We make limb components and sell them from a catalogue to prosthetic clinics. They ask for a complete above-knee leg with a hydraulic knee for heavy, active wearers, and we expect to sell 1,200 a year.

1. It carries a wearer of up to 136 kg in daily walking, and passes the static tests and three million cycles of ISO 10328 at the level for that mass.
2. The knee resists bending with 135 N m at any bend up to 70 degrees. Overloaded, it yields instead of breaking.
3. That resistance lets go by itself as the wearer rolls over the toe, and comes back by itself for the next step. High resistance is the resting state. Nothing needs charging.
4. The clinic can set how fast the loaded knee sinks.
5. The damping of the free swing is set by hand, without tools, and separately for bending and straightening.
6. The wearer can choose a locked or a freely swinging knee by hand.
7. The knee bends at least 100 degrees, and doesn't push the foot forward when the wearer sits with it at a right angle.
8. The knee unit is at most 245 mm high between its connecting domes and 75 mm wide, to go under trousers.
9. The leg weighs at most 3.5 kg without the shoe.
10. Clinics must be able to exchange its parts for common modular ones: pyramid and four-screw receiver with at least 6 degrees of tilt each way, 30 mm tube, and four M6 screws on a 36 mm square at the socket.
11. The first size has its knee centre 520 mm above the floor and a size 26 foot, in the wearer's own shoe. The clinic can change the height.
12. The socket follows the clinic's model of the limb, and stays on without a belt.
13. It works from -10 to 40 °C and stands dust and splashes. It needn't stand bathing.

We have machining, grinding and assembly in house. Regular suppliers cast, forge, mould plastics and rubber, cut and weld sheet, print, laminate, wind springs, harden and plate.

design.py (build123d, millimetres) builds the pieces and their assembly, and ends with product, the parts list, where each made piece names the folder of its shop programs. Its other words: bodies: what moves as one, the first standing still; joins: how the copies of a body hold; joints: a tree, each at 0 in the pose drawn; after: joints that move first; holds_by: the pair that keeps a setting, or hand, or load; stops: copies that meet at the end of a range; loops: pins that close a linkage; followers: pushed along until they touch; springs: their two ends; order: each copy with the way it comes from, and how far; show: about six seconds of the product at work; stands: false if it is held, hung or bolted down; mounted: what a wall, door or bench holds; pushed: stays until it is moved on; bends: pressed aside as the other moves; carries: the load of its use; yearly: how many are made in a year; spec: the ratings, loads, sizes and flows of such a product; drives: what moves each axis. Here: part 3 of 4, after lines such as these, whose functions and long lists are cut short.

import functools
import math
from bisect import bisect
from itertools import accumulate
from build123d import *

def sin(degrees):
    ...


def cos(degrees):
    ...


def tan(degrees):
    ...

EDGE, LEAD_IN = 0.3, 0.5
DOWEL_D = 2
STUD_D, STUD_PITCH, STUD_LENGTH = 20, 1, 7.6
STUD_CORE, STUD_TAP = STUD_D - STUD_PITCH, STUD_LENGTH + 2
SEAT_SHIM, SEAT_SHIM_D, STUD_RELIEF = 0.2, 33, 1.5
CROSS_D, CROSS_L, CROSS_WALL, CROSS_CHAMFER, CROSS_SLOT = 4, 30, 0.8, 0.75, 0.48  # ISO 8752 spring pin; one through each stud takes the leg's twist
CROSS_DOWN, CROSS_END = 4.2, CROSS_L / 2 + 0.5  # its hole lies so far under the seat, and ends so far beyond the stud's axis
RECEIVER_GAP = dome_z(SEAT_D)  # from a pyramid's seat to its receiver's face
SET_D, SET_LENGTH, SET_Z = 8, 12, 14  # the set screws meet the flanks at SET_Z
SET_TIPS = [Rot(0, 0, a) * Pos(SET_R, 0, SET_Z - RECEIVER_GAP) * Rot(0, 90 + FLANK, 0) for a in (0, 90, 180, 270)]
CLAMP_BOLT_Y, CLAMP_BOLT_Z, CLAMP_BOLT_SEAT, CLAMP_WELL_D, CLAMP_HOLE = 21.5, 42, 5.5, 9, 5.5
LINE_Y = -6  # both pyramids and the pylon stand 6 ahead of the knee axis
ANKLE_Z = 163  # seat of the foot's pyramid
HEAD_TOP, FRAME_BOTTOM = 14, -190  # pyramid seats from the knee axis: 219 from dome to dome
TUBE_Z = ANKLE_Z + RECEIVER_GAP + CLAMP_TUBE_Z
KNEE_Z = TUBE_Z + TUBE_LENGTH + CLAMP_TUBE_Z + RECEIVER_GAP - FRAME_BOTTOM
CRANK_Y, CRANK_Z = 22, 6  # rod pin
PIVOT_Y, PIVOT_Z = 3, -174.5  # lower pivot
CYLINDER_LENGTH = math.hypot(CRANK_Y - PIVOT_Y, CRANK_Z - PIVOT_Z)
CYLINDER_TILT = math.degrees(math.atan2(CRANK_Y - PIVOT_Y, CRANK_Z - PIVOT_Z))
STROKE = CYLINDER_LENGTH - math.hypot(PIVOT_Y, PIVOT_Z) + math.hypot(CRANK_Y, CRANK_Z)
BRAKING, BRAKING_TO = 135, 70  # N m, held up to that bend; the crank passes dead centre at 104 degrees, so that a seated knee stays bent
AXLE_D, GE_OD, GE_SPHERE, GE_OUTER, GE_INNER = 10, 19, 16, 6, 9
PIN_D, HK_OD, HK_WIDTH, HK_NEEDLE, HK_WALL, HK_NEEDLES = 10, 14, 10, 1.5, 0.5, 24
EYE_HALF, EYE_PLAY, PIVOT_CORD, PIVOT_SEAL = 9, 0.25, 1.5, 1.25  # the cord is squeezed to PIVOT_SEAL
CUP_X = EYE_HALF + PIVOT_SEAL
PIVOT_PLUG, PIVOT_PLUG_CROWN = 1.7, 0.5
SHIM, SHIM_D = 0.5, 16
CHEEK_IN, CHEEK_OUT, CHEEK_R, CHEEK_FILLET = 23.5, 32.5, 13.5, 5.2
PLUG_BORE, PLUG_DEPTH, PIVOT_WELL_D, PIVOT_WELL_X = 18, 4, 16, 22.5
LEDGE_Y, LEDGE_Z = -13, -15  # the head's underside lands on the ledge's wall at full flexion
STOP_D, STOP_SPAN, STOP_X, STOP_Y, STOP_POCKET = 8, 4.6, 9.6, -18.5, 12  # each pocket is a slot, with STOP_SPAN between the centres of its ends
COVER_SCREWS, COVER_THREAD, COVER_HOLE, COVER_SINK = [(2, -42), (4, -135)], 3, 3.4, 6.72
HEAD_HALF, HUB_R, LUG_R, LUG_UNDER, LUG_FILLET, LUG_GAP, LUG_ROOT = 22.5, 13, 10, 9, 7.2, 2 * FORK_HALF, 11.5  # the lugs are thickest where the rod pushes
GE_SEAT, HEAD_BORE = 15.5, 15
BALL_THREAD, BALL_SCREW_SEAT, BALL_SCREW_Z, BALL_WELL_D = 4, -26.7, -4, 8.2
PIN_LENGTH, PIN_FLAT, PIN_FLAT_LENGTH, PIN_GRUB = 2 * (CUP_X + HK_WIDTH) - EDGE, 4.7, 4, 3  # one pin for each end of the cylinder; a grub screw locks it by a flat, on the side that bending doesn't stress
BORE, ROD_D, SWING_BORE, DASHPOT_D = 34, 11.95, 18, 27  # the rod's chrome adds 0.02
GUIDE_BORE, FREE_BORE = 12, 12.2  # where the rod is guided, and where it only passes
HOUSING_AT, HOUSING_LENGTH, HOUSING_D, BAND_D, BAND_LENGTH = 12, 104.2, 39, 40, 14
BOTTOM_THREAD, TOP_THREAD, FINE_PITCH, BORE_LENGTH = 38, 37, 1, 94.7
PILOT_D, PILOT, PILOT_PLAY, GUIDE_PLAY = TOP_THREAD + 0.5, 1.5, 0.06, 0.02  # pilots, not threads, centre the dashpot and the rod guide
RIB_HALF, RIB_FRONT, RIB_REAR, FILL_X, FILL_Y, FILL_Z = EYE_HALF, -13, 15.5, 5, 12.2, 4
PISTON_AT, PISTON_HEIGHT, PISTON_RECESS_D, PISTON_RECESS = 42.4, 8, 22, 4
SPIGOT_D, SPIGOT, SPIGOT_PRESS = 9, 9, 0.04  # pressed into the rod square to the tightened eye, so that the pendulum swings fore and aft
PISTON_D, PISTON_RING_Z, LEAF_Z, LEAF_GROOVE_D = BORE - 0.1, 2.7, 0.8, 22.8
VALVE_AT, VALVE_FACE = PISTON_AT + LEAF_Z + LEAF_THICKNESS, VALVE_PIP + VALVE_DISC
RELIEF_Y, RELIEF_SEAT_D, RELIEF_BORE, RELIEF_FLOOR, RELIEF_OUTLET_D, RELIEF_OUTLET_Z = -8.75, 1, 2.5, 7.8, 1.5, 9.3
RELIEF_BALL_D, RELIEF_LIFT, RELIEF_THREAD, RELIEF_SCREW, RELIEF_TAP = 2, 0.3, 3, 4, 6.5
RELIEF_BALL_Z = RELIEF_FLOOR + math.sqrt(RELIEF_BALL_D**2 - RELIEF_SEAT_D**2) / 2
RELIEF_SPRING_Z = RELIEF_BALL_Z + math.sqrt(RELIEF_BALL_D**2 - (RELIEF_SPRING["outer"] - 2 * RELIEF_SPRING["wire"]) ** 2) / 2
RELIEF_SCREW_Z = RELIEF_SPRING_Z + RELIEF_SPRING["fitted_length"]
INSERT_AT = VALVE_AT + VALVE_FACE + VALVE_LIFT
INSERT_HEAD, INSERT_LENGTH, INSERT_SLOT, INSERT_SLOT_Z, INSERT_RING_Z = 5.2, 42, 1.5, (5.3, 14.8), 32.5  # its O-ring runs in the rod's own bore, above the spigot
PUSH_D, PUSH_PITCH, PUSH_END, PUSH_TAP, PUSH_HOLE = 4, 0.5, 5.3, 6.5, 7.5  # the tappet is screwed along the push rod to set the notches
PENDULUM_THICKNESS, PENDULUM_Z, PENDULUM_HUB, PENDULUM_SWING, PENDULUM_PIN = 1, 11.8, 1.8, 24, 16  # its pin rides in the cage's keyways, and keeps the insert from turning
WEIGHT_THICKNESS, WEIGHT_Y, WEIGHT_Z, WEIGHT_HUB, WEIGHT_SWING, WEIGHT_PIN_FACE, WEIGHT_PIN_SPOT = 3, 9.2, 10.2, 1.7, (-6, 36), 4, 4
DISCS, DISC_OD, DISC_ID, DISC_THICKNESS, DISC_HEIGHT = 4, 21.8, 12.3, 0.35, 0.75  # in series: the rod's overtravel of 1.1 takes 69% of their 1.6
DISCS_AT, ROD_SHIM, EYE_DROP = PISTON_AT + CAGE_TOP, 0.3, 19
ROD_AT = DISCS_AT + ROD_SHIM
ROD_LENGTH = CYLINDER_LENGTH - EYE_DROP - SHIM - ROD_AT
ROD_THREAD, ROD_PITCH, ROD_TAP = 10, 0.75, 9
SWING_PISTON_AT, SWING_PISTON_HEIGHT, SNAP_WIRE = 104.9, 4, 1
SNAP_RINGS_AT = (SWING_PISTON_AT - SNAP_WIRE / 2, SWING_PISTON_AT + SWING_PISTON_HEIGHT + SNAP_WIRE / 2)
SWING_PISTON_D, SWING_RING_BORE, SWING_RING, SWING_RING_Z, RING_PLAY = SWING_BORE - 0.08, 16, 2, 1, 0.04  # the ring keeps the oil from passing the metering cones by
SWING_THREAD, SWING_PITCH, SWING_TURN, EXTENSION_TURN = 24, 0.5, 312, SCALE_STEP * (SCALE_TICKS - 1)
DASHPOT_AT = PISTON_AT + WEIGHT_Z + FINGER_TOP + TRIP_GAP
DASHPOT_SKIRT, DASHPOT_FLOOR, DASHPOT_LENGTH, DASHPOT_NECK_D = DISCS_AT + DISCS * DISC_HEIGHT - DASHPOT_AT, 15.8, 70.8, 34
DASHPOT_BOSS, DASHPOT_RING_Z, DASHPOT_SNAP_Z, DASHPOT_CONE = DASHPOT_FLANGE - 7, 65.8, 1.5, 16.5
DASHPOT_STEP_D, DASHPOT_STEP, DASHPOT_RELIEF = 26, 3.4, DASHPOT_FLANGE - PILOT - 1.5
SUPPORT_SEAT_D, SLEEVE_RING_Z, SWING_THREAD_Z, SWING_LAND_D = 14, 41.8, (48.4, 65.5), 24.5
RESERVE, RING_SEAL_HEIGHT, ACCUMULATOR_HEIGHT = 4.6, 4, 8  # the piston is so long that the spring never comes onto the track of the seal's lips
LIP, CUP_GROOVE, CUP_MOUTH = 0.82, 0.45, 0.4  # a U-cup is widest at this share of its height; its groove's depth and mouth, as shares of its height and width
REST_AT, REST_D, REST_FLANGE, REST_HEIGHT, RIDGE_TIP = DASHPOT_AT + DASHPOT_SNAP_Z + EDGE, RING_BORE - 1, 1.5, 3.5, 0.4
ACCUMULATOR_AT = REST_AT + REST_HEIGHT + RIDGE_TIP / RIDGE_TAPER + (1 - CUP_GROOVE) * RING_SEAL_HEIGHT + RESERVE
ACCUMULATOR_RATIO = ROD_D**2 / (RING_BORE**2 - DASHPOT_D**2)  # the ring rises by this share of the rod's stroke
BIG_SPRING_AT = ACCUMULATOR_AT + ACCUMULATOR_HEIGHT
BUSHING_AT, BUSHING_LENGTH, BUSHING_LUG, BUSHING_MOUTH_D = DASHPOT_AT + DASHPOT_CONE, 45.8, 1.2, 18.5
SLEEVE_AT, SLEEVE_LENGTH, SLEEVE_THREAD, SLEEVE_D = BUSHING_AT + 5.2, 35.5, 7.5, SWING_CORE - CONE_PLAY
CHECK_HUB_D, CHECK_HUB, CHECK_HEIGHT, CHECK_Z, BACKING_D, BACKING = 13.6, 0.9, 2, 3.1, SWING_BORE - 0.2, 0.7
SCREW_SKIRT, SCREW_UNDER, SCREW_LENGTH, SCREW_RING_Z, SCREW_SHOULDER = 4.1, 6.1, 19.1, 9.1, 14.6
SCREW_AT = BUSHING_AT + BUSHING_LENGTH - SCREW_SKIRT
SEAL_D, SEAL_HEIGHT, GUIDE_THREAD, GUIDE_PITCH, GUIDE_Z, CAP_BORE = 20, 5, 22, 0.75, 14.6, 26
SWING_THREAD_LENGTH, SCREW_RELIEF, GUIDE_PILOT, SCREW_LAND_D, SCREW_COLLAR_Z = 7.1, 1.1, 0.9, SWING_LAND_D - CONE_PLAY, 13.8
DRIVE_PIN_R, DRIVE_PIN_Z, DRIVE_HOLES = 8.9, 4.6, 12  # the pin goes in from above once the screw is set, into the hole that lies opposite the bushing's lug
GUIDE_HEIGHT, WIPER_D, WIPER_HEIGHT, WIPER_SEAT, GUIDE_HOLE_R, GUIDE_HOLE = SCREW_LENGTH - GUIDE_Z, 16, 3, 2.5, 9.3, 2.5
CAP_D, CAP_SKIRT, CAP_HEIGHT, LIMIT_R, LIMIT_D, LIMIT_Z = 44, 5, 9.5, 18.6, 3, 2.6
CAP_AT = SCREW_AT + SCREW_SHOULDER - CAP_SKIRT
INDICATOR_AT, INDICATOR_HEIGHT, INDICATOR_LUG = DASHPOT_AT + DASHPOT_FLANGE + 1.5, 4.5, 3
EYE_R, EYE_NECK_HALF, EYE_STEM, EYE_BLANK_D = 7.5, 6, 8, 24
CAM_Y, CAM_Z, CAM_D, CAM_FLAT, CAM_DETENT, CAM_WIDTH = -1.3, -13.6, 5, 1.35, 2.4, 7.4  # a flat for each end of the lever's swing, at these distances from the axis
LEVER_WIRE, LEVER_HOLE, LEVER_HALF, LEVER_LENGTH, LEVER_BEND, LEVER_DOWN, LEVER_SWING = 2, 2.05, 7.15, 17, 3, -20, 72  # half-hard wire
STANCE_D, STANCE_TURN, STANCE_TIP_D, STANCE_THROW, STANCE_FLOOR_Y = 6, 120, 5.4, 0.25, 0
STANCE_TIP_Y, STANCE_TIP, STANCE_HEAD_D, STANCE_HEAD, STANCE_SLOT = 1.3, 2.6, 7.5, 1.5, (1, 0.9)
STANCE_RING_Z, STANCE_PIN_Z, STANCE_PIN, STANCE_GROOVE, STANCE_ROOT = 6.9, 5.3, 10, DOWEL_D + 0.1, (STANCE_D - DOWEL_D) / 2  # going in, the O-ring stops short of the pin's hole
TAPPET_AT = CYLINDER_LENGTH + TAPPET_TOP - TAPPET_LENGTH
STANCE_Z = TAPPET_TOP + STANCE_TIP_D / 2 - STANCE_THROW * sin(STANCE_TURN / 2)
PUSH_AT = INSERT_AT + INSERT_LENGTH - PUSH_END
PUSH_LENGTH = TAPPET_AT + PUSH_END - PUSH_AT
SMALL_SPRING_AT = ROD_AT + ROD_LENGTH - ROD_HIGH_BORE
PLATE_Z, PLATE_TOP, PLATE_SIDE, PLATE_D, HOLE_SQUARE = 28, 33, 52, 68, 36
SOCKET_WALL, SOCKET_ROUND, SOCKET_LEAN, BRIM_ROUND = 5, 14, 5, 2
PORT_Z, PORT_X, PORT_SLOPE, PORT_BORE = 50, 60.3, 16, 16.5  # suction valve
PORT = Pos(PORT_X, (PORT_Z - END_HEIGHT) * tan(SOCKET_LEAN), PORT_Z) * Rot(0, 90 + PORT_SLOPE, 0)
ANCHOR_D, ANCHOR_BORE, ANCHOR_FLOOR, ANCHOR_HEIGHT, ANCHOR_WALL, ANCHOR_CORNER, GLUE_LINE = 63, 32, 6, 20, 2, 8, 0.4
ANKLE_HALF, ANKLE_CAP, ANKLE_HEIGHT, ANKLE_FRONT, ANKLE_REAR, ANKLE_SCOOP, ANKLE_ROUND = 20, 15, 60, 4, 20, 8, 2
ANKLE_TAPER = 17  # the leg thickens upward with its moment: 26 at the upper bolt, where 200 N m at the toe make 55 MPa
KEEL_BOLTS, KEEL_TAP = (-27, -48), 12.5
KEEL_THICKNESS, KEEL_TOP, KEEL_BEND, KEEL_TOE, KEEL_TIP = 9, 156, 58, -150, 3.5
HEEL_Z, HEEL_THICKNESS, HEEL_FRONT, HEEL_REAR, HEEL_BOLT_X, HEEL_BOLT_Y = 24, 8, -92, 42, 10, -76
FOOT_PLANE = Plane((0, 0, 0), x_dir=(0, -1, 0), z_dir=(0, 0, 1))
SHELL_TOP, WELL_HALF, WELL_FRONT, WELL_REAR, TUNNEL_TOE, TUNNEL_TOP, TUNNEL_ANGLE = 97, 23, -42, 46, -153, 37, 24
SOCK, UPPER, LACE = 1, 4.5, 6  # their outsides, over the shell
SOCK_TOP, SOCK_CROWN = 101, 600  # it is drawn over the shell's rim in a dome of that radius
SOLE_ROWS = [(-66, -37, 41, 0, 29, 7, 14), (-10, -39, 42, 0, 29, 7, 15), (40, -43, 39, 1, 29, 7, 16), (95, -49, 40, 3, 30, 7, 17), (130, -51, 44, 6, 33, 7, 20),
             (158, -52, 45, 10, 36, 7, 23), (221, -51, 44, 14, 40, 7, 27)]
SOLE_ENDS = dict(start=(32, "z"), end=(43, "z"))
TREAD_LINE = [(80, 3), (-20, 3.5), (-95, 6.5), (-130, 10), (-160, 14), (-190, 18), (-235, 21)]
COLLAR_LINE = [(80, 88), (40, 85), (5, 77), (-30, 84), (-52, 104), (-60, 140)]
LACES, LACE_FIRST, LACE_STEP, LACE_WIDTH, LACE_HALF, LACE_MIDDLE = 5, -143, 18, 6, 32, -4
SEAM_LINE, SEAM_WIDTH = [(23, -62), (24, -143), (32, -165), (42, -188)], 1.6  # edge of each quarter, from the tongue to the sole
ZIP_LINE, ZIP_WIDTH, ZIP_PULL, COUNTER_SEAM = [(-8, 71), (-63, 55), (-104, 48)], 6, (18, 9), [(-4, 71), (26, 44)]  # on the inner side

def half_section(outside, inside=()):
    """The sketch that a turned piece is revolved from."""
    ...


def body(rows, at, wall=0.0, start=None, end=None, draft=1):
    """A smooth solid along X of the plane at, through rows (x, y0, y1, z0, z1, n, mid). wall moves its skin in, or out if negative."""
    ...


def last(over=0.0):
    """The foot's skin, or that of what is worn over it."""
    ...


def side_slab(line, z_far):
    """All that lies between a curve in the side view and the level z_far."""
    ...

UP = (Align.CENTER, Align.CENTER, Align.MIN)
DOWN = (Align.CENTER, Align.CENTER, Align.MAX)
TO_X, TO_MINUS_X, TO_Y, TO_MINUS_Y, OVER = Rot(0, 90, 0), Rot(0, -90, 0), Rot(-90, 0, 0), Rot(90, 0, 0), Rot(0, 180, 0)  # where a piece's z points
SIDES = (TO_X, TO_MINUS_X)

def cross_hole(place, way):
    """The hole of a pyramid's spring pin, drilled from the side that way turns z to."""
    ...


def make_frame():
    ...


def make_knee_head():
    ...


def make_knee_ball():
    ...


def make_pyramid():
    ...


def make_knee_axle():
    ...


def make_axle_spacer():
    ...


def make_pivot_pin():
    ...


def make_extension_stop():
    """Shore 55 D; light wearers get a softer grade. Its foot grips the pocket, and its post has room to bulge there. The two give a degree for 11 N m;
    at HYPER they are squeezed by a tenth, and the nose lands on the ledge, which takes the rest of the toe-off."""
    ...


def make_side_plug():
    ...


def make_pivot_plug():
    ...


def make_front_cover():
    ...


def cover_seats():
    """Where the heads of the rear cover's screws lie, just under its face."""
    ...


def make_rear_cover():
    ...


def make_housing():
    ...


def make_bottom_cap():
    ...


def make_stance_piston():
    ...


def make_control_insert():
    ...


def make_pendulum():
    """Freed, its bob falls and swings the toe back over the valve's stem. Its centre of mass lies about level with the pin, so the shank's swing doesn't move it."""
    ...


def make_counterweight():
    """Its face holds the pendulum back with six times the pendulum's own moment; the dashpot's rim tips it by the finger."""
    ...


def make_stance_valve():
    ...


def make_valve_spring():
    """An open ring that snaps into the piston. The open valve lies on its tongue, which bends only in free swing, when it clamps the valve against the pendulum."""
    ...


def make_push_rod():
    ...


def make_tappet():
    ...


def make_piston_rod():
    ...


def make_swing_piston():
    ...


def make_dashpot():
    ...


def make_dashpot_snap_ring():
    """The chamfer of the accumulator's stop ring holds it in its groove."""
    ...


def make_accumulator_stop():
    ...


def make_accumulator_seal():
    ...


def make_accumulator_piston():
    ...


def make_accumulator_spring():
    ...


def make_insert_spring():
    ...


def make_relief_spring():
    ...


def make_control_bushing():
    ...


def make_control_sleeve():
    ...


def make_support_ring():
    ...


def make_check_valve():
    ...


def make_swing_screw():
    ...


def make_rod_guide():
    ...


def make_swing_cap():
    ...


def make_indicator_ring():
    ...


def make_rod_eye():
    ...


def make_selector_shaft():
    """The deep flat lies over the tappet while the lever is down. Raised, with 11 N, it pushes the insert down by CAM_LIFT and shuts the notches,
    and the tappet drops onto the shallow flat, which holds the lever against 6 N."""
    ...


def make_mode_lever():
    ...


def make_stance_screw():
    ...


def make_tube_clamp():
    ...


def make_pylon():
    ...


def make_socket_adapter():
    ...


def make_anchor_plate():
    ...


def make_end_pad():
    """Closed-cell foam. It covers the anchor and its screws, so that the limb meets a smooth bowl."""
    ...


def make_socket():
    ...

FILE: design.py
def make_foot_adapter():
    with BuildPart() as adapter:
        with BuildSketch():
            Circle(ANKLE_HALF)
            Rectangle(2 * ANKLE_HALF, ANKLE_REAR, align=(Align.CENTER, Align.MIN))
        extrude(amount=-ANKLE_HEIGHT)
        fillet(adapter.edges().group_by(Axis.Z)[-1].filter_by(lambda e: e.center().Y < ANKLE_REAR - 1), ANKLE_ROUND)
        with BuildSketch(Plane.YZ) as scoop:  # the scoop under the cap
            root = ANKLE_FRONT - (ANKLE_HEIGHT - ANKLE_CAP) * tan(ANKLE_TAPER)
            Polygon((ANKLE_FRONT, -ANKLE_HEIGHT), (root, -ANKLE_CAP), (-2 * ANKLE_HALF, -ANKLE_CAP), (-2 * ANKLE_HALF, -ANKLE_HEIGHT), align=None)
            fillet(scoop.vertices().sort_by_distance((root, -ANKLE_CAP, 0))[0], ANKLE_SCOOP)
        extrude(amount=ANKLE_HALF, both=True, mode=Mode.SUBTRACT)
        Cylinder(STUD_D / 2, STUD_TAP, align=DOWN, mode=Mode.SUBTRACT)
        Cylinder(STUD_CORE / 2, STUD_TAP + 2, align=DOWN, mode=Mode.SUBTRACT)
        add(cross_hole(Pos(), TO_Y), mode=Mode.SUBTRACT)
        with Locations(*[Pos(0, ANKLE_REAR, z) * TO_Y for z in KEEL_BOLTS]):
            Cylinder(4, KEEL_TAP, align=DOWN, mode=Mode.SUBTRACT)
            Cylinder(3.4, KEEL_TAP + 2, align=DOWN, mode=Mode.SUBTRACT)
    return adapter.part


def shell_well():
    """The upright part of the foot shell's room."""
    with BuildPart() as well:
        with BuildSketch(Plane.XY.offset(HEEL_Z)) as plan:
            with Locations((0, WELL_FRONT)):
                Rectangle(2 * WELL_HALF, WELL_REAR - WELL_FRONT, align=(Align.CENTER, Align.MIN))
            fillet(plan.vertices().group_by(Axis.Y)[-1], WELL_HALF - 1)
        extrude(amount=120)
    return well.part


def shell_tunnel():
    """The part of that room which slants down to the toe."""
    roof = TUNNEL_TOP + (WELL_FRONT + 10 - TUNNEL_TOE) * tan(TUNNEL_ANGLE)
    with BuildPart() as tunnel:
        with BuildSketch(Plane.YZ):
            Polygon((TUNNEL_TOE, TUNNEL_TOP), (TUNNEL_TOE, HEEL_Z + HEEL_THICKNESS), (HEEL_FRONT - 30, HEEL_Z + HEEL_THICKNESS), (HEEL_FRONT - 5, HEEL_Z), (WELL_FRONT + 10, HEEL_Z),
                    (WELL_FRONT + 10, roof), align=None)
        extrude(amount=WELL_HALF, both=True)
        chamfer([e for e in tunnel.edges() if abs(e.tangent_at(0.5).Z) > 0.3 and e.length > 100], 5.5)
    return tunnel.part


@functools.cache
def make_foot_shell():
    with BuildPart() as shell:
        add(last())
        split(bisect_by=Plane.XY.offset(SHELL_TOP), keep=Keep.BOTTOM)
        add([shell_well(), shell_tunnel()], mode=Mode.SUBTRACT)
    return shell.part


# ---------------------------------------------------------------- Bought parts
KEEL_Z = HEEL_Z + HEEL_THICKNESS


def make_keel():
    rear, knee = ANKLE_REAR + KEEL_THICKNESS, KEEL_Z + KEEL_THICKNESS + KEEL_BEND
    with BuildPart() as keel:
        with BuildSketch(Plane.YZ):
            with BuildLine():
                inner = CenterArc((ANKLE_REAR - KEEL_BEND, knee), KEEL_BEND, -90, 90)
                outer = CenterArc((ANKLE_REAR - KEEL_BEND, knee), KEEL_BEND + KEEL_THICKNESS, -90, 90)
                Polyline(inner @ 1, (ANKLE_REAR, KEEL_TOP), (rear, KEEL_TOP), outer @ 1)
                Polyline(outer @ 0, (KEEL_TOE, KEEL_Z), (KEEL_TOE, KEEL_Z + KEEL_TIP), (HEEL_FRONT, KEEL_Z + KEEL_THICKNESS), inner @ 0)
            make_face()
        extrude(amount=ANKLE_HALF, both=True)
        with Locations(*[Pos(0, ANKLE_REAR, ANKLE_Z + z) * TO_Y for z in KEEL_BOLTS]):
            Cylinder(4.25, KEEL_THICKNESS, align=UP, mode=Mode.SUBTRACT)
        with Locations(*[(x, HEEL_BOLT_Y, KEEL_Z) for x in (-HEEL_BOLT_X, HEEL_BOLT_X)]):
            Cylinder(3.2, KEEL_THICKNESS, align=UP, mode=Mode.SUBTRACT)
    return keel.part


def make_heel_spring():
    with BuildPart() as heel:
        with BuildSketch(Plane.XY.offset(HEEL_Z)) as plan:
            with Locations((0, HEEL_FRONT)):
                Rectangle(2 * ANKLE_HALF, HEEL_REAR - HEEL_FRONT, align=(Align.CENTER, Align.MIN))
            fillet(plan.vertices().group_by(Axis.Y)[-1], ANKLE_HALF - 1)
        extrude(amount=HEEL_THICKNESS)
        with Locations(*[Pos(x, HEEL_BOLT_Y, HEEL_Z) * OVER for x in (-HEEL_BOLT_X, HEEL_BOLT_X)]):
            CounterSinkHole(3.2, 6.72, HEEL_THICKNESS, 90)
    return heel.part


def make_sock():
    with BuildPart() as sock:
        add(last(SOCK))
        with Locations(Pos(0, 0, SOCK_TOP - SOCK_CROWN) * TO_X):
            Cylinder(SOCK_CROWN, 200, mode=Mode.INTERSECT)
        add(last(0.05).split(Plane.XY.offset(SHELL_TOP + 0.05), Keep.BOTTOM), mode=Mode.SUBTRACT)
        with BuildSketch(Plane.XY.offset(SHELL_TOP)):
            with Locations((0, ANKLE_FRONT - 2)):
                RectangleRounded(2 * ANKLE_HALF + 4, ANKLE_REAR + KEEL_THICKNESS - ANKLE_FRONT + 4, 3, align=(Align.CENTER, Align.MIN))
        extrude(amount=10, mode=Mode.SUBTRACT)
    return sock.part


def make_shoe_upper():
    with BuildPart() as upper:
        add(last(UPPER))
        add(side_slab(COLLAR_LINE, 160), mode=Mode.SUBTRACT)
        add(last(SOCK + 0.05), mode=Mode.SUBTRACT)
    return upper.part


@functools.cache
def whole_sole():
    return body(SOLE_ROWS, FOOT_PLANE, **SOLE_ENDS)


def make_shoe_sole():
    with BuildPart() as sole:
        add(whole_sole())
        add([last(UPPER + 0.05), side_slab(TREAD_LINE, -10)], mode=Mode.SUBTRACT)
    return sole.part


def make_shoe_tread():
    with BuildPart() as tread:
        add(whole_sole())
        add(side_slab(TREAD_LINE, -10), mode=Mode.INTERSECT)
    return tread.part


def make_shoe_laces():
    with BuildPart() as laces:
        with BuildSketch(Plane((LACE_MIDDLE, 0, 41))):
            with Locations((0, LACE_FIRST + LACE_STEP * (LACES - 1) / 2)), GridLocations(0, LACE_STEP, 1, LACES):
                Rectangle(2 * LACE_HALF, LACE_WIDTH)
            for s in (-1, 1):
                Polygon(*[*[(s * x, y) for x, y in SEAM_LINE], *[(s * (x + SEAM_WIDTH), y) for x, y in SEAM_LINE[::-1]]][::s], align=None)
        extrude(amount=70)
        add(last(LACE), mode=Mode.INTERSECT)
        add(last(UPPER + 0.05), mode=Mode.SUBTRACT)
    return laces.part


def make_shoe_zip():
    with BuildPart() as zipper:
        with BuildSketch(Plane.YZ):
            for line, width in ((ZIP_LINE, ZIP_WIDTH), (COUNTER_SEAM[::-1], 2 * SEAM_WIDTH)):
                Polygon(*[(y, z + width / 2) for y, z in line], *[(y, z - width / 2) for y, z in line[::-1]], align=None)
            with Locations((ZIP_LINE[0][0] - ZIP_PULL[0], ZIP_LINE[0][1] - ZIP_WIDTH)):
                SlotOverall(*ZIP_PULL, rotation=20)
        extrude(amount=70)
        add(last(LACE), mode=Mode.INTERSECT)
        add(last(UPPER + 0.05), mode=Mode.SUBTRACT)
    return zipper.part


def make_suction_valve():
    with BuildPart() as valve:
        Cylinder(PORT_BORE / 2 - 0.1, SOCKET_WALL, align=DOWN)
        Cylinder(11, 3, align=UP)
        Cylinder(5, 6, align=UP)
        chamfer(valve.edges().filter_by(GeomType.CIRCLE).sort_by(Axis.Z)[-1], 1)
    return valve.part


KEYS = {3: 2.5, 4: 3, 5: 4, 6: 5, 8: 6}  # hexagon socket of a cap screw
LOW_KEYS = {3: 2, 4: 2.5, 5: 3, 6: 4, 8: 5}  # of a button or countersunk head


def screw(head, d, length, key, top, depth):
    """A socket screw from the outline of its head; its shank points to -z."""
    with BuildPart() as part:
        revolve(half_section([(0, -length), (d, -length, min(0.12 * d, 0.6)), *head, (0, top)]), Axis.Z)
        with BuildSketch(Plane.XY.offset(top)):
            RegularPolygon(key / 2, 6, major_radius=False)
        extrude(amount=-depth, mode=Mode.SUBTRACT)
    return part.part


def cap_screw(d, length):
    head = {3: 5.5, 5: 8.5}[d]
    return screw([(d, 0), (head, 0), (head, d, d / 12)], d, length, KEYS[d], d, 0.55 * d)


def button_screw(d, length):
    head, height = {4: (7.6, 2.2), 5: (9.5, 2.75), 8: (14, 4.4)}[d]
    return screw([(d, 0), (head, 0), (head, 0.15 * height), (0.8 * d, height, ("R", -1.1 * d))], d, length, LOW_KEYS[d], height, 0.6 * height)


def sunk_screw(d, length):
    return screw([(d, -0.62 * d), (2.24 * d, 0)], d, length, LOW_KEYS[d], 0, 0.43 * d)


def set_screw(d, length):
    return screw([(d, 0)], d, length, d / 2, 0, 0.39 * length)


def washer(bore, d, thickness):
    with BuildPart() as ring:
        revolve(half_section([(d, 0), (d, thickness)], [(bore, 0), (bore, thickness)]), Axis.Z)
    return ring.part


def lock_nut():
    with BuildPart() as nut:
        with BuildSketch():
            RegularPolygon(5, 6, major_radius=False)
        extrude(amount=5.2)
        revolve(half_section([(10, 0), (11.6, 0.62), (11.6, 4.58), (10, 5.2), (0, 5.2), (0, 0)]), Axis.Z, mode=Mode.INTERSECT)
        revolve(half_section([(0, 5.2), (9.4, 5.2), (9.4, 7, 0.7), (0, 7)]), Axis.Z)
        Cylinder(3, 7, align=UP, mode=Mode.SUBTRACT)
    return nut.part


def dowel(length, d=DOWEL_D):
    with BuildPart() as pin:
        revolve(half_section([(0, 0), (d, 0, d / 10), (d, length, d / 10), (0, length)]), Axis.Z)
    return pin.part


def make_cross_pin():
    with BuildPart() as pin:
        with Locations((0, 0, -CROSS_L / 2)):
            Cylinder(CROSS_D / 2, CROSS_L)
            chamfer(pin.edges().filter_by(GeomType.CIRCLE), CROSS_CHAMFER, 0.5 * CROSS_WALL)
            Cylinder(CROSS_D / 2 - CROSS_WALL, CROSS_L, mode=Mode.SUBTRACT)
        with Locations((0, -CROSS_D / 2, -CROSS_L / 2)):
            Box(CROSS_SLOT, CROSS_D, CROSS_L, mode=Mode.SUBTRACT)
    return pin.part


def make_relief_ball():
    with BuildPart() as ball:
        Sphere(RELIEF_BALL_D / 2)
    return ball.part


def o_ring(bore, cord):
    with BuildPart() as ring:
        Torus((bore + cord) / 2, cord / 2)
    return ring.part


def ring_gap(d):
    return math.degrees(2 * math.asin(3 / d))


def snap_ring(d):
    gap = ring_gap(d)
    with BuildPart() as ring:
        Torus(d / 2, SNAP_WIRE / 2, major_angle=360 - gap, rotation=(0, 0, gap / 2))
    return ring.part


def u_cup(bore, d, height):
    """Its heel lies at z = 0 and its lips, drawn free, open to +z."""
    w, middle, mouth = d - bore, (d + bore) / 2, CUP_MOUTH * (d - bore) / 2
    with BuildPart() as seal:
        revolve(half_section([(bore + 0.93 * w, 0), (bore + 0.95 * w, 0.4 * height), (d + 0.08 * w, LIP * height), (bore + 0.88 * w, height), (middle + mouth, height),
                              (middle, (1 - CUP_GROOVE) * height)],
                             [(bore + 0.07 * w, 0), (bore + 0.05 * w, 0.4 * height), (bore - 0.08 * w, LIP * height), (bore + 0.12 * w, height), (middle - mouth, height)]), Axis.Z)
    return seal.part


def make_wiper():
    with BuildPart() as wiper:
        revolve(half_section([(WIPER_D, 0), (WIPER_D, WIPER_HEIGHT, EDGE)], [(ROD_D + 1, 0), (ROD_D + 1, WIPER_HEIGHT / 2), (ROD_D, WIPER_HEIGHT)]), Axis.Z)
    return wiper.part


def make_disc_spring():
    cone = DISC_HEIGHT - DISC_THICKNESS
    with BuildPart() as disc:
        revolve(half_section([(DISC_OD, cone), (DISC_OD, DISC_HEIGHT)], [(DISC_ID, 0), (DISC_ID, DISC_THICKNESS)]), Axis.Z)
    return disc.part


def make_spherical_outer():
    with BuildPart() as ring:
        Cylinder(GE_OD / 2, GE_OUTER)
        chamfer(ring.edges().filter_by(GeomType.CIRCLE), EDGE)
        Sphere(GE_SPHERE / 2 + 0.02, mode=Mode.SUBTRACT)
    return ring.part


def make_spherical_inner():
    with BuildPart() as ring:
        Sphere(GE_SPHERE / 2)
        Box(GE_OD, GE_OD, GE_INNER, mode=Mode.INTERSECT)
        Cylinder(AXLE_D / 2, GE_INNER, mode=Mode.SUBTRACT)
    return ring.part


def make_needle_cup():
    with BuildPart() as cup:
        Cylinder(HK_OD / 2, HK_WIDTH)
        fillet(cup.edges().filter_by(GeomType.CIRCLE), 0.8 * HK_WALL)
        Cylinder(HK_OD / 2 - HK_WALL, HK_WIDTH - 2 * HK_WALL, mode=Mode.SUBTRACT)
        Cylinder(PIN_D / 2 + 0.2 * HK_NEEDLE, HK_WIDTH, mode=Mode.SUBTRACT)
    return cup.part


def make_needles():
    middle, room = (PIN_D + HK_NEEDLE) / 2, HK_WIDTH - 2 * HK_WALL
    with BuildPart() as needles:
        Cylinder(middle + 0.2 * HK_NEEDLE, room - 0.2)
        Cylinder(middle - 0.2 * HK_NEEDLE, room, mode=Mode.SUBTRACT)
        with PolarLocations(middle, HK_NEEDLES):
            Cylinder(HK_NEEDLE / 2 - 0.01, room - 0.4)
    return needles.part


# ---------------------------------------------------------------- Places
KNEE = Pos(0, 0, KNEE_Z)
FOOT = Pos(0, LINE_Y, 0)
CYLINDER = KNEE * Pos(0, PIVOT_Y, PIVOT_Z) * Rot(-CYLINDER_TILT, 0, 0)
PYRAMIDS = [KNEE * Pos(0, LINE_Y, HEAD_TOP), KNEE * Pos(0, LINE_Y, FRAME_BOTTOM) * OVER, FOOT * Pos(0, 0, ANKLE_Z)]
RECEIVERS = [p * Pos(0, 0, RECEIVER_GAP) for p in PYRAMIDS]
SOCKET = RECEIVERS[0] * Pos(0, 0, PLATE_TOP)
SIDEWAYS = Plane.YZ.location  # a flat piece's x to the rear, its y upward
PLATE_HOLES = [(x * HOLE_SQUARE / 2, y * HOLE_SQUARE / 2) for x in (-1, 1) for y in (-1, 1)]
PIVOT_SIDES = [KNEE * Pos(0, y, z) * side for y, z in ((CRANK_Y, CRANK_Z), (PIVOT_Y, PIVOT_Z)) for side in SIDES]
NEEDLE_PLACES = [side * Pos(0, 0, CUP_X + HK_WIDTH / 2) for side in PIVOT_SIDES]
GE_PLACES = [KNEE * side * Pos(0, 0, GE_SEAT + GE_OUTER / 2) for side in SIDES]
SET_PLACES = [receiver * tip * Pos(0, 0, SET_LENGTH) for receiver in RECEIVERS for tip in SET_TIPS]


def at(height):
    """A place on the cylinder's axis."""
    return CYLINDER * Pos(0, 0, height)

EYE = at(CYLINDER_LENGTH)
CAM = EYE * Pos(0, CAM_Y, CAM_Z)
PENDULUM = at(INSERT_AT + PENDULUM_Z)
WEIGHT = at(PISTON_AT + WEIGHT_Z) * Pos(0, WEIGHT_Y, 0)
STANCE = EYE * Pos(0, STANCE_TIP_Y, STANCE_Z) * TO_Y * Rot(0, 0, -STANCE_TURN / 2)
CHECKS = [at(DASHPOT_AT + DASHPOT_FLOOR), at(SCREW_AT + SCREW_UNDER) * OVER]
RELIEF = at(PISTON_AT) * Pos(0, RELIEF_Y, 0)
DISC_PLACES = [at(DISCS_AT + k * DISC_HEIGHT) if k % 2 else at(DISCS_AT + (k + 1) * DISC_HEIGHT) * OVER for k in range(DISCS)]
FILL = at(FILL_Z - 1) * Pos(FILL_X, FILL_Y, 0)

if __name__ == "__main__":
    pyramid, clamp, pin, stop, plug = make_pyramid(), make_tube_clamp(), make_pivot_pin(), make_extension_stop(), make_side_plug()
    support, check, cup, needles, outer, inner = make_support_ring(), make_check_valve(), make_needle_cup(), make_needles(), make_spherical_outer(), make_spherical_inner()
    m8, cross_pin, sunk, long_sunk = set_screw(SET_D, SET_LENGTH), make_cross_pin(), sunk_screw(6, 16), sunk_screw(6, 25)
    end_screw, keel_bolt, clamp_bolt = button_screw(5, 10), button_screw(8, 20), cap_screw(5, 16)
    shim, end_washer, keel_washer, nut, ring = washer(AXLE_D, SHIM_D, SHIM), washer(5.3, 15, 1.2), washer(8.4, 16, 1.6), lock_nut(), snap_ring(12)
    cover_screw, pin_grub, disc = sunk_screw(COVER_THREAD, 6), set_screw(PIN_GRUB, PIN_GRUB), make_disc_spring()
    seat_shim, pivot_ring, pivot_plug = washer(STUD_D, SEAT_SHIM_D, SEAT_SHIM), o_ring(PIN_D, PIVOT_CORD), make_pivot_plug()
    assembly = Compound(children=[
        SOCKET * make_socket(),  # Socket-1
        SOCKET * Pos(0, 0, SOCKET_WALL) * make_anchor_plate(),  # Anchor plate-1
        SOCKET * Pos(0, 0, SOCKET_WALL) * make_end_pad(),  # End pad-1
        SOCKET * PORT * make_suction_valve(),  # Suction valve-1
        RECEIVERS[0] * make_socket_adapter(),  # Socket adapter-1
        *[RECEIVERS[0] * Pos(x, y, PLATE_Z) * OVER * sunk for x, y in PLATE_HOLES],  # Plate screw
        *[place * m8 for place in SET_PLACES],  # Set screw
        *[place * pyramid for place in PYRAMIDS],  # Pyramid
        *[place * seat_shim for place in PYRAMIDS],  # Pyramid shim
        *[place * Pos(0, CROSS_L / 2, -CROSS_DOWN) * TO_Y * Rot(0, 0, 90) * cross_pin for place in PYRAMIDS],  # Cross pin
        KNEE * make_knee_head(),  # Knee head-1
        KNEE * make_knee_ball(),  # Knee ball-1
        KNEE * Pos(0, BALL_SCREW_SEAT, BALL_SCREW_Z) * TO_MINUS_Y * button_screw(BALL_THREAD, 10),  # Ball screw-1
        *[place * outer for place in GE_PLACES],  # Knee bearing outer
        *[place * inner for place in GE_PLACES],  # Knee bearing inner
        *[KNEE * side * Pos(0, 0, CHEEK_IN - SHIM) * shim for side in SIDES],  # Shim
        KNEE * TO_X * make_knee_axle(),  # Knee axle-1
        KNEE * TO_X * make_axle_spacer(),  # Axle spacer-1
        *[KNEE * side * Pos(0, 0, CHEEK_OUT - PLUG_DEPTH) * end_washer for side in SIDES],  # End washer
        *[KNEE * side * Pos(0, 0, CHEEK_OUT - PLUG_DEPTH + 1.2) * end_screw for side in SIDES],  # End screw
        *[KNEE * side * Pos(0, 0, CHEEK_OUT) * plug for side in SIDES],  # Side plug
        KNEE * make_frame(),  # Frame-1
        KNEE * make_front_cover(),  # Front cover-1
        KNEE * make_rear_cover(),  # Rear cover-1
        *[KNEE * seat * cover_screw for seat in cover_seats()],  # Cover screw
        *[KNEE * Pos(x, STOP_Y, LEDGE_Z - STOP_POCKET) * stop for x in (-STOP_X, STOP_X)],  # Extension stop
        *[place * cup for place in NEEDLE_PLACES],  # Needle cup
        *[place * needles for place in NEEDLE_PLACES],  # Needles
        *[side * Pos(0, 0, EYE_HALF + PIVOT_SEAL / 2) * pivot_ring for side in PIVOT_SIDES],  # Pivot O-ring
        *[side * Pos(0, 0, CUP_X + HK_WIDTH + PIVOT_PLUG) * pivot_plug for side in PIVOT_SIDES],  # Pivot plug
        *[eye * TO_X * pin for eye in (EYE, CYLINDER)],  # Pivot pin
        *[eye * TO_Y * Pos(0, 0, PIN_FLAT + PIN_GRUB) * pin_grub for eye in (EYE, CYLINDER)],  # Pin grub screw
        CYLINDER * make_bottom_cap(),  # Bottom cap-1
        FILL * washer(3.5, 6, 1),  # Fill washer-1
        FILL * OVER * cap_screw(3, 8),  # Fill screw-1
        at(HOUSING_AT) * make_housing(),  # Housing-1
        at(HOUSING_AT + 7.5) * o_ring(36, 1.5),  # Housing O-ring-1
        at(DASHPOT_AT) * make_dashpot(),  # Dashpot-1
        at(DASHPOT_AT + DASHPOT_SNAP_Z) * make_dashpot_snap_ring(),  # Dashpot snap ring-1
        at(REST_AT) * make_accumulator_stop(),  # Accumulator stop-1
        at(DASHPOT_AT + SLEEVE_RING_Z + 0.65) * o_ring(23.5, 1),  # Sleeve O-ring-1
        at(ACCUMULATOR_AT) * OVER * make_accumulator_seal(),  # Accumulator seal-1
        at(ACCUMULATOR_AT) * make_accumulator_piston(),  # Accumulator piston-1
        at(BIG_SPRING_AT) * make_accumulator_spring(),  # Accumulator spring-1
        at(BUSHING_AT) * make_control_bushing(),  # Control bushing-1
        at(SLEEVE_AT) * make_control_sleeve(),  # Control sleeve-1
        *[place * support for place in CHECKS],  # Support ring
        *[place * Pos(0, 0, CHECK_Z) * check for place in CHECKS],  # Check valve
        at(SCREW_AT) * make_swing_screw(),  # Swing screw-1
        at(SCREW_AT + DRIVE_PIN_Z) * Pos(0, DRIVE_PIN_R, 0) * dowel(4),  # Drive pin-1
        at(SCREW_AT + SCREW_RING_Z + 1) * o_ring(22, 1.5),  # Swing screw O-ring-1
        at(SCREW_AT + GUIDE_Z - GUIDE_PILOT) * OVER * u_cup(12, SEAL_D, SEAL_HEIGHT),  # Rod seal-1
        at(SCREW_AT + GUIDE_Z) * make_rod_guide(),  # Rod guide-1
        at(SCREW_AT + SCREW_LENGTH - WIPER_SEAT) * make_wiper(),  # Wiper-1
        at(CAP_AT) * make_swing_cap(),  # Swing cap-1
        at(CAP_AT + LIMIT_Z) * Pos(0, LIMIT_R, 0) * dowel(6, LIMIT_D),  # Limit pin-1
        at(INDICATOR_AT) * make_indicator_ring(),  # Indicator ring-1
        at(DASHPOT_AT + DASHPOT_RING_Z + 1) * o_ring(31, 1.5),  # Indicator O-ring-1
        at(ROD_AT) * make_piston_rod(),  # Piston rod-1
        at(SWING_PISTON_AT) * make_swing_piston(),  # Swing piston-1
        at(SWING_PISTON_AT + SWING_RING_Z + RING_PLAY / 2) * washer(SWING_RING_BORE, SWING_BORE, SWING_RING - RING_PLAY),  # Swing piston ring-1
        *[at(s) * ring for s in SNAP_RINGS_AT],  # Snap ring
        *[place * disc for place in DISC_PLACES],  # Disc spring
        at(PISTON_AT) * make_stance_piston(),  # Stance piston-1
        at(DISCS_AT) * washer(SPIGOT_D + 0.1, GUIDE_BORE, ROD_SHIM),  # Rod shim-1
        RELIEF * Pos(0, 0, RELIEF_BALL_Z) * make_relief_ball(),  # Relief ball-1
        RELIEF * Pos(0, 0, RELIEF_SPRING_Z) * make_relief_spring(),  # Relief spring-1
        RELIEF * Pos(0, 0, RELIEF_SCREW_Z + RELIEF_SCREW) * set_screw(RELIEF_THREAD, RELIEF_SCREW),  # Relief screw-1
        at(PISTON_AT + PISTON_RING_Z + 1.3) * o_ring(30.5, 2),  # Piston O-ring-1
        at(PISTON_AT + LEAF_Z) * make_valve_spring(),  # Valve spring-1
        at(VALVE_AT) * make_stance_valve(),  # Stance valve-1
        at(INSERT_AT) * make_control_insert(),  # Control insert-1
        at(INSERT_AT + INSERT_RING_Z + 0.65) * o_ring(4.7, 1),  # Insert O-ring-1
        PENDULUM * SIDEWAYS * make_pendulum(),  # Pendulum-1
        PENDULUM * TO_X * Pos(0, 0, -PENDULUM_PIN / 2) * dowel(PENDULUM_PIN),  # Pendulum pin-1
        WEIGHT * SIDEWAYS * make_counterweight(),  # Counterweight-1
        WEIGHT * TO_X * Pos(0, 0, -WEIGHT_PIN_FACE) * dowel(2 * WEIGHT_PIN_FACE),  # Counterweight pin-1
        at(PUSH_AT) * make_push_rod(),  # Push rod-1
        at(SMALL_SPRING_AT) * make_insert_spring(),  # Insert spring-1
        at(TAPPET_AT) * make_tappet(),  # Tappet-1
        EYE * make_rod_eye(),  # Rod eye-1
        at(ROD_AT + ROD_LENGTH) * shim,  # Eye shim-1
        CAM * SIDEWAYS * make_selector_shaft(),  # Selector shaft-1
        CAM * Rot(LEVER_DOWN, 0, 0) * make_mode_lever(),  # Mode lever-1
        STANCE * make_stance_screw(),  # Stance screw-1
        STANCE * Pos(0, 0, STANCE_RING_Z + 0.65) * o_ring(4.2, 1),  # Stance screw O-ring-1
        EYE * Pos(-STANCE_PIN / 2, STANCE_TIP_Y + STANCE_PIN_Z, STANCE_Z + STANCE_D / 2) * TO_X * dowel(STANCE_PIN),  # Stance stop pin-1
        *[place * clamp for place in RECEIVERS[1:]],  # Tube clamp
        *[place * Pos(CLAMP_BOLT_SEAT, CLAMP_BOLT_Y, CLAMP_BOLT_Z) * TO_X * clamp_bolt for place in RECEIVERS[1:]],  # Clamp bolt
        FOOT * Pos(0, 0, TUBE_Z) * make_pylon(),  # Pylon-1
        PYRAMIDS[2] * make_foot_adapter(),  # Foot adapter-1
        FOOT * make_keel(),  # Keel-1
        *[PYRAMIDS[2] * Pos(0, ANKLE_REAR + KEEL_THICKNESS, z) * TO_Y * keel_washer for z in KEEL_BOLTS],  # Keel washer
        *[PYRAMIDS[2] * Pos(0, ANKLE_REAR + KEEL_THICKNESS + 1.6, z) * TO_Y * keel_bolt for z in KEEL_BOLTS],  # Keel bolt
        FOOT * make_heel_spring(),  # Heel spring-1
        *[FOOT * Pos(x, HEEL_BOLT_Y, HEEL_Z) * OVER * long_sunk for x in (-HEEL_BOLT_X, HEEL_BOLT_X)],  # Heel bolt
        *[FOOT * Pos(x, HEEL_BOLT_Y, KEEL_Z + KEEL_THICKNESS) * nut for x in (-HEEL_BOLT_X, HEEL_BOLT_X)],  # Heel nut
        FOOT * make_foot_shell(),  # Foot shell-1
        FOOT * make_sock(),  # Sock-1
        FOOT * make_shoe_upper(),  # Shoe upper-1
        FOOT * make_shoe_sole(),  # Shoe sole-1
        FOOT * make_shoe_tread(),  # Shoe tread-1
        FOOT * make_shoe_laces(),  # Shoe laces-1
        FOOT * make_shoe_zip(),  # Shoe zip-1
    ])


# ---------------------------------------------------------------- The product
def point(place, x=0, y=0, z=0):
    return [round(v, 4) for v in (place * Pos(x, y, z)).position]


def way(place, x=0, y=0, z=1):
    return [round(b - a, 4) for a, b in zip(place.position, (place * Pos(x, y, z)).position)]


def thread(male, d, pitch, start, end, place=Pos()):
    return {"male": male, "d": d, "pitch": pitch, "from": point(place, z=start), "to": point(place, z=end)}


def made(name, material, finish, *threads, **more):
    return {name: {"folder": name.lower().replace(" ", "_"), "material": material, "finish": finish, **({"threads": list(threads)} if threads else {}), **more}}


def bought(name, what, **more):
    return {name: {"bought": what, **more}}


def copies(name, *numbers):
    return [f"{name}-{n}" for n in numbers]


def put(names, side=None, travel=None, **more):
    names = [n if n[0] == "@" or n[-1].isdigit() else n + "-1" for n in ([names] if isinstance(names, str) else names)]
    return {"put": names, **({"from": side, "travel": travel} if side else {}), **more}


def group(name, *steps):
    return {"group": name, "steps": list(steps)}


ALLOY = "aluminium 7075-T6"
STAINLESS, HARD_STAINLESS, BRASS = "stainless steel 303", "stainless steel 420", "brass C360"
HARD_STEEL, CASE_STEEL = "bearing steel 100Cr6", "case-hardening steel 16MnCr5"
BLACK, GREY = "#15161a anodised aluminium", "#a9aaac plastic"
X, Y, Z, MINUS_X, MINUS_Y, MINUS_Z = [1, 0, 0], [0, 1, 0], [0, 0, 1], [-1, 0, 0], [0, -1, 0], [0, 0, -1]
OUT, IN, BEHIND = way(CYLINDER), way(CYLINDER, z=-1), way(CYLINDER, 0, 1, 0)
SPHERICAL = dict(what="spherical plain bearing GE10-UK, 10 x 19 x 9, maintenance-free", material=HARD_STEEL, finish="bright steel")
NEEDLE = dict(what="full-complement drawn cup needle bearing HN1010, 10 x 14 x 10, 11.1 kN static", material=HARD_STEEL, finish="bright steel")
CARBON = dict(what="carbon foot spring set, size 26, 136 kg", material="carbon fibre laminate", finish="#14161c plastic")
SHIMS = dict(what="shim ring 10 x 16 x 0.5, steel, DIN 988", material="steel", finish="bright steel", grams=0.5)
SHOE = dict(what="laced shoe, size 41", prop=True)
NBR = dict(material="rubber NBR", finish="black rubber")
SET_THREADS = [thread(False, SET_D, 1.25, 4, 12, tip) for tip in SET_TIPS]
USER_NEWTONS = 136 * 9.81
FLOAT = [-RESERVE, round(STROKE * ACCUMULATOR_RATIO, 1)]


def rod_travel(knee):
    y, z = CRANK_Y * cos(knee) + CRANK_Z * sin(knee), CRANK_Z * cos(knee) - CRANK_Y * sin(knee)
    return CYLINDER_LENGTH - math.hypot(y - PIVOT_Y, z - PIVOT_Z)


BRAKING_ARM = (rod_travel(BRAKING_TO + 0.5) - rod_travel(BRAKING_TO - 0.5)) / math.radians(1)
OIL_BAR = round(BRAKING * 1e4 / BRAKING_ARM / (math.pi * BORE**2 / 4))  # 9.4 kN in the rod, and 10 at the relief valve; a pair of needle bearings takes 22.2


def pivot_seal(n):
    """A pivot's O-ring is stuck to its cup with grease, from between the lugs."""
    return put(f"Pivot O-ring-{n}", path=[[4 * (-1) ** n, 0, 0], [4 * (-1) ** n, 24, 0]])


def pose(knee):
    """The knee bent so far, with the accumulator where the displaced oil puts it."""
    return {"knee": knee, "accumulator": round(rod_travel(knee) * ACCUMULATOR_RATIO, 2)}


product = {
    "name": "Above-knee leg with hydraulic swing-and-stance knee",
    "yearly": 1200,
    "pieces": {
        **made("Socket", "PETG", "#26282d plastic"),
        **made("Anchor plate", "aluminium 6061-T6", "aluminium", *[thread(False, 6, 1, -SOCKET_WALL, ANCHOR_FLOOR, Pos(x, y)) for x, y in PLATE_HOLES]),
        **made("End pad", "foam", "#d8d2c4 rubber"),
        **made("Socket adapter", HARD_STAINLESS, "bright steel", *SET_THREADS),
        # The studs' threads and their mates are timed to within 0.1, and the shims take up the rest
        **made("Pyramid", HARD_STAINLESS, "bright steel", thread(True, STUD_D, STUD_PITCH, -STUD_LENGTH, SEAT_SHIM - STUD_RELIEF)),
        **made("Knee head", ALLOY, BLACK, thread(False, STUD_D, STUD_PITCH, 0, -HEAD_TOP - HUB_R, Pos(0, LINE_Y, HEAD_TOP))),
        **made("Knee ball", "PA6", "#34353c plastic"),
        **made("Knee axle", HARD_STAINLESS, "bright steel"),
        **made("Axle spacer", ALLOY, "aluminium"),
        **made("Side plug", "TPU", "#25272b plastic"),
        **made("Frame", ALLOY, BLACK, thread(False, STUD_D, STUD_PITCH, 0, STUD_LENGTH, Pos(0, LINE_Y, FRAME_BOTTOM))),
        **made("Front cover", "TPU", GREY),
        **made("Rear cover", "PA6", GREY),
        **made("Extension stop", "TPU", "#c9a24a plastic"),
        **made("Pivot pin", HARD_STEEL, "bright steel"),
        **made("Bottom cap", ALLOY, BLACK, thread(False, BOTTOM_THREAD, FINE_PITCH, HOUSING_AT + 1.5, 18.2)),
        **made("Housing", ALLOY, BLACK, thread(True, BOTTOM_THREAD, FINE_PITCH, 0, 6.5), thread(False, TOP_THREAD, FINE_PITCH, BORE_LENGTH + 1.5, HOUSING_LENGTH - PILOT - 0.2)),
        **made("Dashpot", ALLOY, BLACK, thread(True, TOP_THREAD, FINE_PITCH, DASHPOT_BOSS, DASHPOT_RELIEF), thread(False, SWING_THREAD, SWING_PITCH, *SWING_THREAD_Z)),
        **made("Dashpot snap ring", "spring steel", "bright steel", flexible=True),
        **made("Accumulator stop", ALLOY, "aluminium"),
        **made("Accumulator seal", **NBR),
        **made("Accumulator piston", "acetal (POM)", "white plastic"),
        **made("Accumulator spring", "spring steel", "grey zinc flake"),
        **made("Control bushing", BRASS, "brass"),
        **made("Control sleeve", BRASS, "brass", thread(True, SWING_THREAD, SWING_PITCH, SLEEVE_LENGTH - SLEEVE_THREAD, SLEEVE_LENGTH)),
        **made("Support ring", BRASS, "brass"),
        **made("Check valve", **NBR),
        **made("Swing screw", STAINLESS, "bright steel", thread(True, SWING_THREAD, SWING_PITCH, 0, SWING_THREAD_LENGTH), thread(False, GUIDE_THREAD, GUIDE_PITCH, GUIDE_Z + 1.3, SCREW_LENGTH)),
        **made("Rod guide", "phosphor bronze", "bronze", thread(True, GUIDE_THREAD, GUIDE_PITCH, 0, GUIDE_HEIGHT)),
        **made("Swing cap", "aluminium 6061-T6", BLACK),
        **made("Indicator ring", "aluminium 6061-T6", "aluminium"),
        **made("Piston rod", "alloy steel 42CrMo4", "chrome", thread(False, ROD_THREAD, ROD_PITCH, ROD_LENGTH - ROD_TAP, ROD_LENGTH)),
        **made("Swing piston", "phosphor bronze", "bronze"),
        **made("Stance piston", ALLOY, "grey anodised aluminium"),
        **made("Valve spring", "stainless spring steel 301", "bright steel", flexible=True),
        **made("Stance valve", "PA6", "white plastic"),
        **made("Control insert", STAINLESS, "bright steel", thread(False, PUSH_D, PUSH_PITCH, INSERT_LENGTH - PUSH_TAP, INSERT_LENGTH)),
        **made("Pendulum", HARD_STAINLESS, "bright steel"),
        **made("Counterweight", HARD_STAINLESS, "bright steel"),
        **made("Push rod", STAINLESS, "bright steel", thread(True, PUSH_D, PUSH_PITCH, 0, PUSH_HOLE), thread(True, PUSH_D, PUSH_PITCH, PUSH_LENGTH - PUSH_HOLE, PUSH_LENGTH)),
        **made("Insert spring", "spring steel", "bright steel"),
        **made("Tappet", CASE_STEEL, "blackened steel", thread(False, PUSH_D, PUSH_PITCH, 0, PUSH_TAP)),
        **made("Rod eye", ALLOY, BLACK, thread(True, ROD_THREAD, ROD_PITCH, -EYE_DROP - EYE_STEM, -EYE_DROP - 1.3)),
        **made("Selector shaft", HARD_STAINLESS, "bright steel"),
        **made("Mode lever", "stainless steel 304", "bright steel"),
        **made("Stance screw", CASE_STEEL, "blackened steel"),
        **made("Tube clamp", HARD_STAINLESS, "blackened steel", *SET_THREADS),
        **made("Pylon", ALLOY, BLACK),
        **made("Foot adapter", ALLOY, BLACK, thread(False, STUD_D, STUD_PITCH, 0, -STUD_TAP)),
        **made("Pivot plug", "TPU", "#25272b plastic"),
        **made("Relief spring", "spring steel", "bright steel"),
        **bought("Suction valve", "one-way suction valve for sockets, for a 16.5 mm hole", material="ABS", finish="black plastic", grams=5),
        **bought("Plate screw", "ISO10642 M6x16"),
        **bought("Set screw", "ISO4026 M8x12", finish="blackened steel"),
        **bought("Cross pin", "slotted spring pin ISO 8752 4 x 30, heavy duty, 11.24 kN", material="spring steel", finish="oiled spring steel", grams=1.77),
        **bought("Ball screw", "ISO7380 M4x10"),
        **bought("Cover screw", "ISO10642 M3x6"),
        **bought("Knee bearing outer", **SPHERICAL, grams=5),
        **bought("Knee bearing inner", **SPHERICAL, grams=7),
        **bought("Shim", **SHIMS),
        **bought("Eye shim", **SHIMS),
        **bought("Rod shim", "precision shim ring 9.1 x 12 x 0.3, hardened steel", material="steel", finish="bright steel", grams=0.1),
        **bought("Pyramid shim", "precision shim ring 20 x 33 x 0.2, hard stainless steel", material="stainless steel", finish="bright steel", grams=0.9),
        **bought("End washer", "large washer M5, 5.3 x 15 x 1.2, DIN 9021", material="stainless steel", finish="bright steel", grams=1.5),
        **bought("End screw", "ISO7380 M5x10"),
        **bought("Needle cup", **NEEDLE, grams=2.2),
        **bought("Needles", **NEEDLE, grams=2.4),
        **bought("Fill washer", "flat sealing ring DIN 7603 A, 3.5 x 6 x 1, copper", material="copper", finish="copper", grams=0.2),
        **bought("Fill screw", "ISO4762 M3x8"),
        **bought("Housing O-ring", "ORING 36x1.5", **NBR),
        **bought("Sleeve O-ring", "ORING 23.5x1", **NBR),
        **bought("Swing screw O-ring", "ORING 22x1.5", **NBR),
        **bought("Indicator O-ring", "ORING 31x1.5", **NBR),
        **bought("Piston O-ring", "ORING 30.5x2", **NBR),
        **bought("Insert O-ring", "ORING 4.7x1", **NBR),
        **bought("Stance screw O-ring", "ORING 4.2x1", **NBR),
        **bought("Pivot O-ring", "ORING 10x1.5", **NBR),
        **bought("Relief ball", "BALL 2"),
        **bought("Relief screw", "ISO4026 M3x4"),
        **bought("Swing piston ring", "step-cut piston ring 18 x 16 x 2, PTFE", material="PTFE", finish="white plastic", grams=0.2, flexible=True),
        **bought("Rod seal", "hydraulic rod seal 12 x 20 x 5, rubber NBR u-cup", **NBR, grams=1),
        **bought("Wiper", "sealing ring G 12 x 16 x 3, rubber NBR, as a rod wiper", **NBR, grams=0.6),

        **bought("Snap ring", "round wire snap ring DIN 7993 A12, on a shaft 12, wire 1", material="spring steel", finish="steel, oiled", grams=0.2, flexible=True),
        **bought("Disc spring", "disc spring for ball bearings, 21.8 x 12.3 x 0.35, 0.75 high, 46 N", material="spring steel C75S", finish="phosphated, dark grey", grams=0.7, flexible=True),
        **bought("Drive pin", "ISO2338 2x4"),
        **bought("Pendulum pin", "ISO2338 2x16"),
        **bought("Stance stop pin", "ISO2338 2x10"),
        **bought("Counterweight pin", "ISO2338 2x8"),
        **bought("Limit pin", "ISO2338 3x6"),
        **bought("Pin grub screw", "ISO4026 M3x3"),
        **bought("Clamp bolt", "ISO4762 M5x16", finish="blackened steel"),
        **bought("Keel", **CARBON, grams=125),
        **bought("Heel spring", **CARBON, grams=40),
        **bought("Foot shell", "cosmetic foot shell, size 26, right, as sold with the springs", material="foam", finish="#d9a273 plastic", grams=160),
        **bought("Keel washer", "ISO7089 M8", finish="blackened steel"),
        **bought("Keel bolt", "ISO7380 M8x20", finish="blackened steel"),
        **bought("Heel bolt", "ISO10642 M6x25"),
        **bought("Heel nut", "ISO7040 M6"),
        **bought("Sock", "cotton ankle sock", material="fabric", finish="white fabric", grams=20, prop=True),
        **bought("Shoe upper", **SHOE, material="leather", finish="#54403f leather", grams=120),
        **bought("Shoe sole", **SHOE, material="foam", finish="#e8e6e0 rubber", grams=130),
        **bought("Shoe tread", **SHOE, material="rubber", finish="black rubber", grams=70),
        **bought("Shoe laces", **SHOE, material="fabric", finish="#2c2020 fabric", grams=5),  # with the seams of the quarters
        **bought("Shoe zip", **SHOE, material="fabric", finish="#2c2020 fabric", grams=3),  # with the seam of the heel counter
    },
    "bodies": {
        "thigh": ["Socket-1"],
        "shank": ["Frame-1", "Front cover-1", "Rear cover-1", "Knee axle-1", "Axle spacer-1", *copies("Pyramid", 2, 3), *copies("Pyramid shim", 2, 3), *copies("Cross pin", 2, 3),
                  *copies("Set screw", *range(5, 13)), *copies("Needle cup", 3, 4), *copies("Pivot O-ring", 3, 4), *copies("Pivot plug", 3, 4), *copies("Cover screw", 1, 2, 3, 4),
                  *[f"{name}-{n}" for name in ("Knee bearing inner", "Shim", "End washer", "End screw", "Side plug", "Extension stop", "Tube clamp", "Clamp bolt", "Keel washer", "Keel bolt",
                                               "Heel bolt", "Heel nut") for n in (1, 2)],
                  "Pylon-1", "Foot adapter-1", "Keel-1", "Heel spring-1", "Foot shell-1", "Sock-1", "Shoe upper-1", "Shoe sole-1", "Shoe tread-1", "Shoe laces-1", "Shoe zip-1"],
        "cylinder": ["Housing-1", "Bottom cap-1", "Pivot pin-2", "Pin grub screw-2", *copies("Needles", 3, 4), "Fill washer-1", "Fill screw-1", "Housing O-ring-1", "Dashpot-1", "Dashpot snap ring-1",
                     "Accumulator stop-1", "Sleeve O-ring-1", "Indicator O-ring-1", "Support ring-1", "Check valve-1"],
        "rod": ["Piston rod-1", "Rod eye-1", "Pivot pin-1", *copies("Needles", 1, 2), "Pin grub screw-1", "Swing piston-1", *copies("Snap ring", 1, 2), *copies("Disc spring", 1, 2, 3, 4), "Stance piston-1",
                "Piston O-ring-1", "Valve spring-1", "Counterweight pin-1", "Insert spring-1", "Swing piston ring-1", "Eye shim-1", "Rod shim-1", "Stance stop pin-1", "Relief spring-1", "Relief screw-1"],
        "relief ball": ["Relief ball-1"],
        "accumulator": ["Accumulator seal-1"],
        "spring seat": ["Accumulator piston-1", "Accumulator spring-1"],
        "cap": ["Swing screw-1", "Swing cap-1", "Drive pin-1", "Limit pin-1", "Swing screw O-ring-1", "Rod seal-1", "Rod guide-1", "Wiper-1", "Support ring-2", "Check valve-2"],
        "bushing": ["Control bushing-1", "Control sleeve-1"],
        "indicator": ["Indicator ring-1"],
        "insert": ["Control insert-1", "Insert O-ring-1", "Pendulum pin-1", "Push rod-1", "Tappet-1"],
        "valve": ["Stance valve-1"],
        "pendulum": ["Pendulum-1"],
        "counterweight": ["Counterweight-1"],
        "lever": ["Selector shaft-1", "Mode lever-1"],
        "stance screw": ["Stance screw-1", "Stance screw O-ring-1"],
    },
    "joins": [  # every thread but those of the two swing settings is also locked with compound
        ["Suction valve-1", "Socket-1", "glue"],
        ["Anchor plate-1", "Socket-1", "glue"],  # structural adhesive all over its outside; its screws are sealed, so that the socket holds its vacuum
        ["End pad-1", "Anchor plate-1", "glue"],
        *[[f"Cross pin-{n + 1}", name, "press"] for n, name in enumerate(("Knee head-1", "Frame-1", "Foot adapter-1"))],
        *[[f"Knee bearing outer-{n}", "Knee head-1", "press"] for n in (1, 2)],
        *[[f"{name}-{n}", "Knee head-1" if n < 3 else "Frame-1", "press"] for name in ("Needle cup", "Pivot plug") for n in (1, 2, 3, 4)],
        *[[f"{name}-{n}", "Frame-1", "press"] for name in ("Extension stop", "Side plug") for n in (1, 2)],
        ["Front cover-1", "Frame-1", "snap"],
        ["Control sleeve-1", "Control bushing-1", "press"],
        ["Support ring-1", "Dashpot-1", "press"],
        ["Support ring-2", "Swing screw-1", "press"],
        *[[f"Check valve-{n}", f"Support ring-{n}", "snap"] for n in (1, 2)],
        ["Swing cap-1", "Swing screw-1", "press"],
        ["Drive pin-1", "Swing screw-1", "press"],
        ["Limit pin-1", "Swing cap-1", "press"],
        ["Wiper-1", "Rod guide-1", "press"],
        *[[f"Snap ring-{n}", "Piston rod-1", "snap"] for n in (1, 2)],
        ["Swing piston-1", "Piston rod-1", "glue"],  # retaining compound seals its bore
        ["Stance piston-1", "Piston rod-1", "press"],
        ["Stance stop pin-1", "Rod eye-1", "press"],
        ["Dashpot snap ring-1", "Dashpot-1", "snap"],
        ["Valve spring-1", "Stance piston-1", "snap"],
        ["Counterweight pin-1", "Stance piston-1", "press"],
        ["Pendulum pin-1", "Control insert-1", "press"],
        ["Mode lever-1", "Selector shaft-1", "glue"],  # retaining compound
        *[[f"Tube clamp-{n}", "Pylon-1", "clamp"] for n in (1, 2)],
    ],
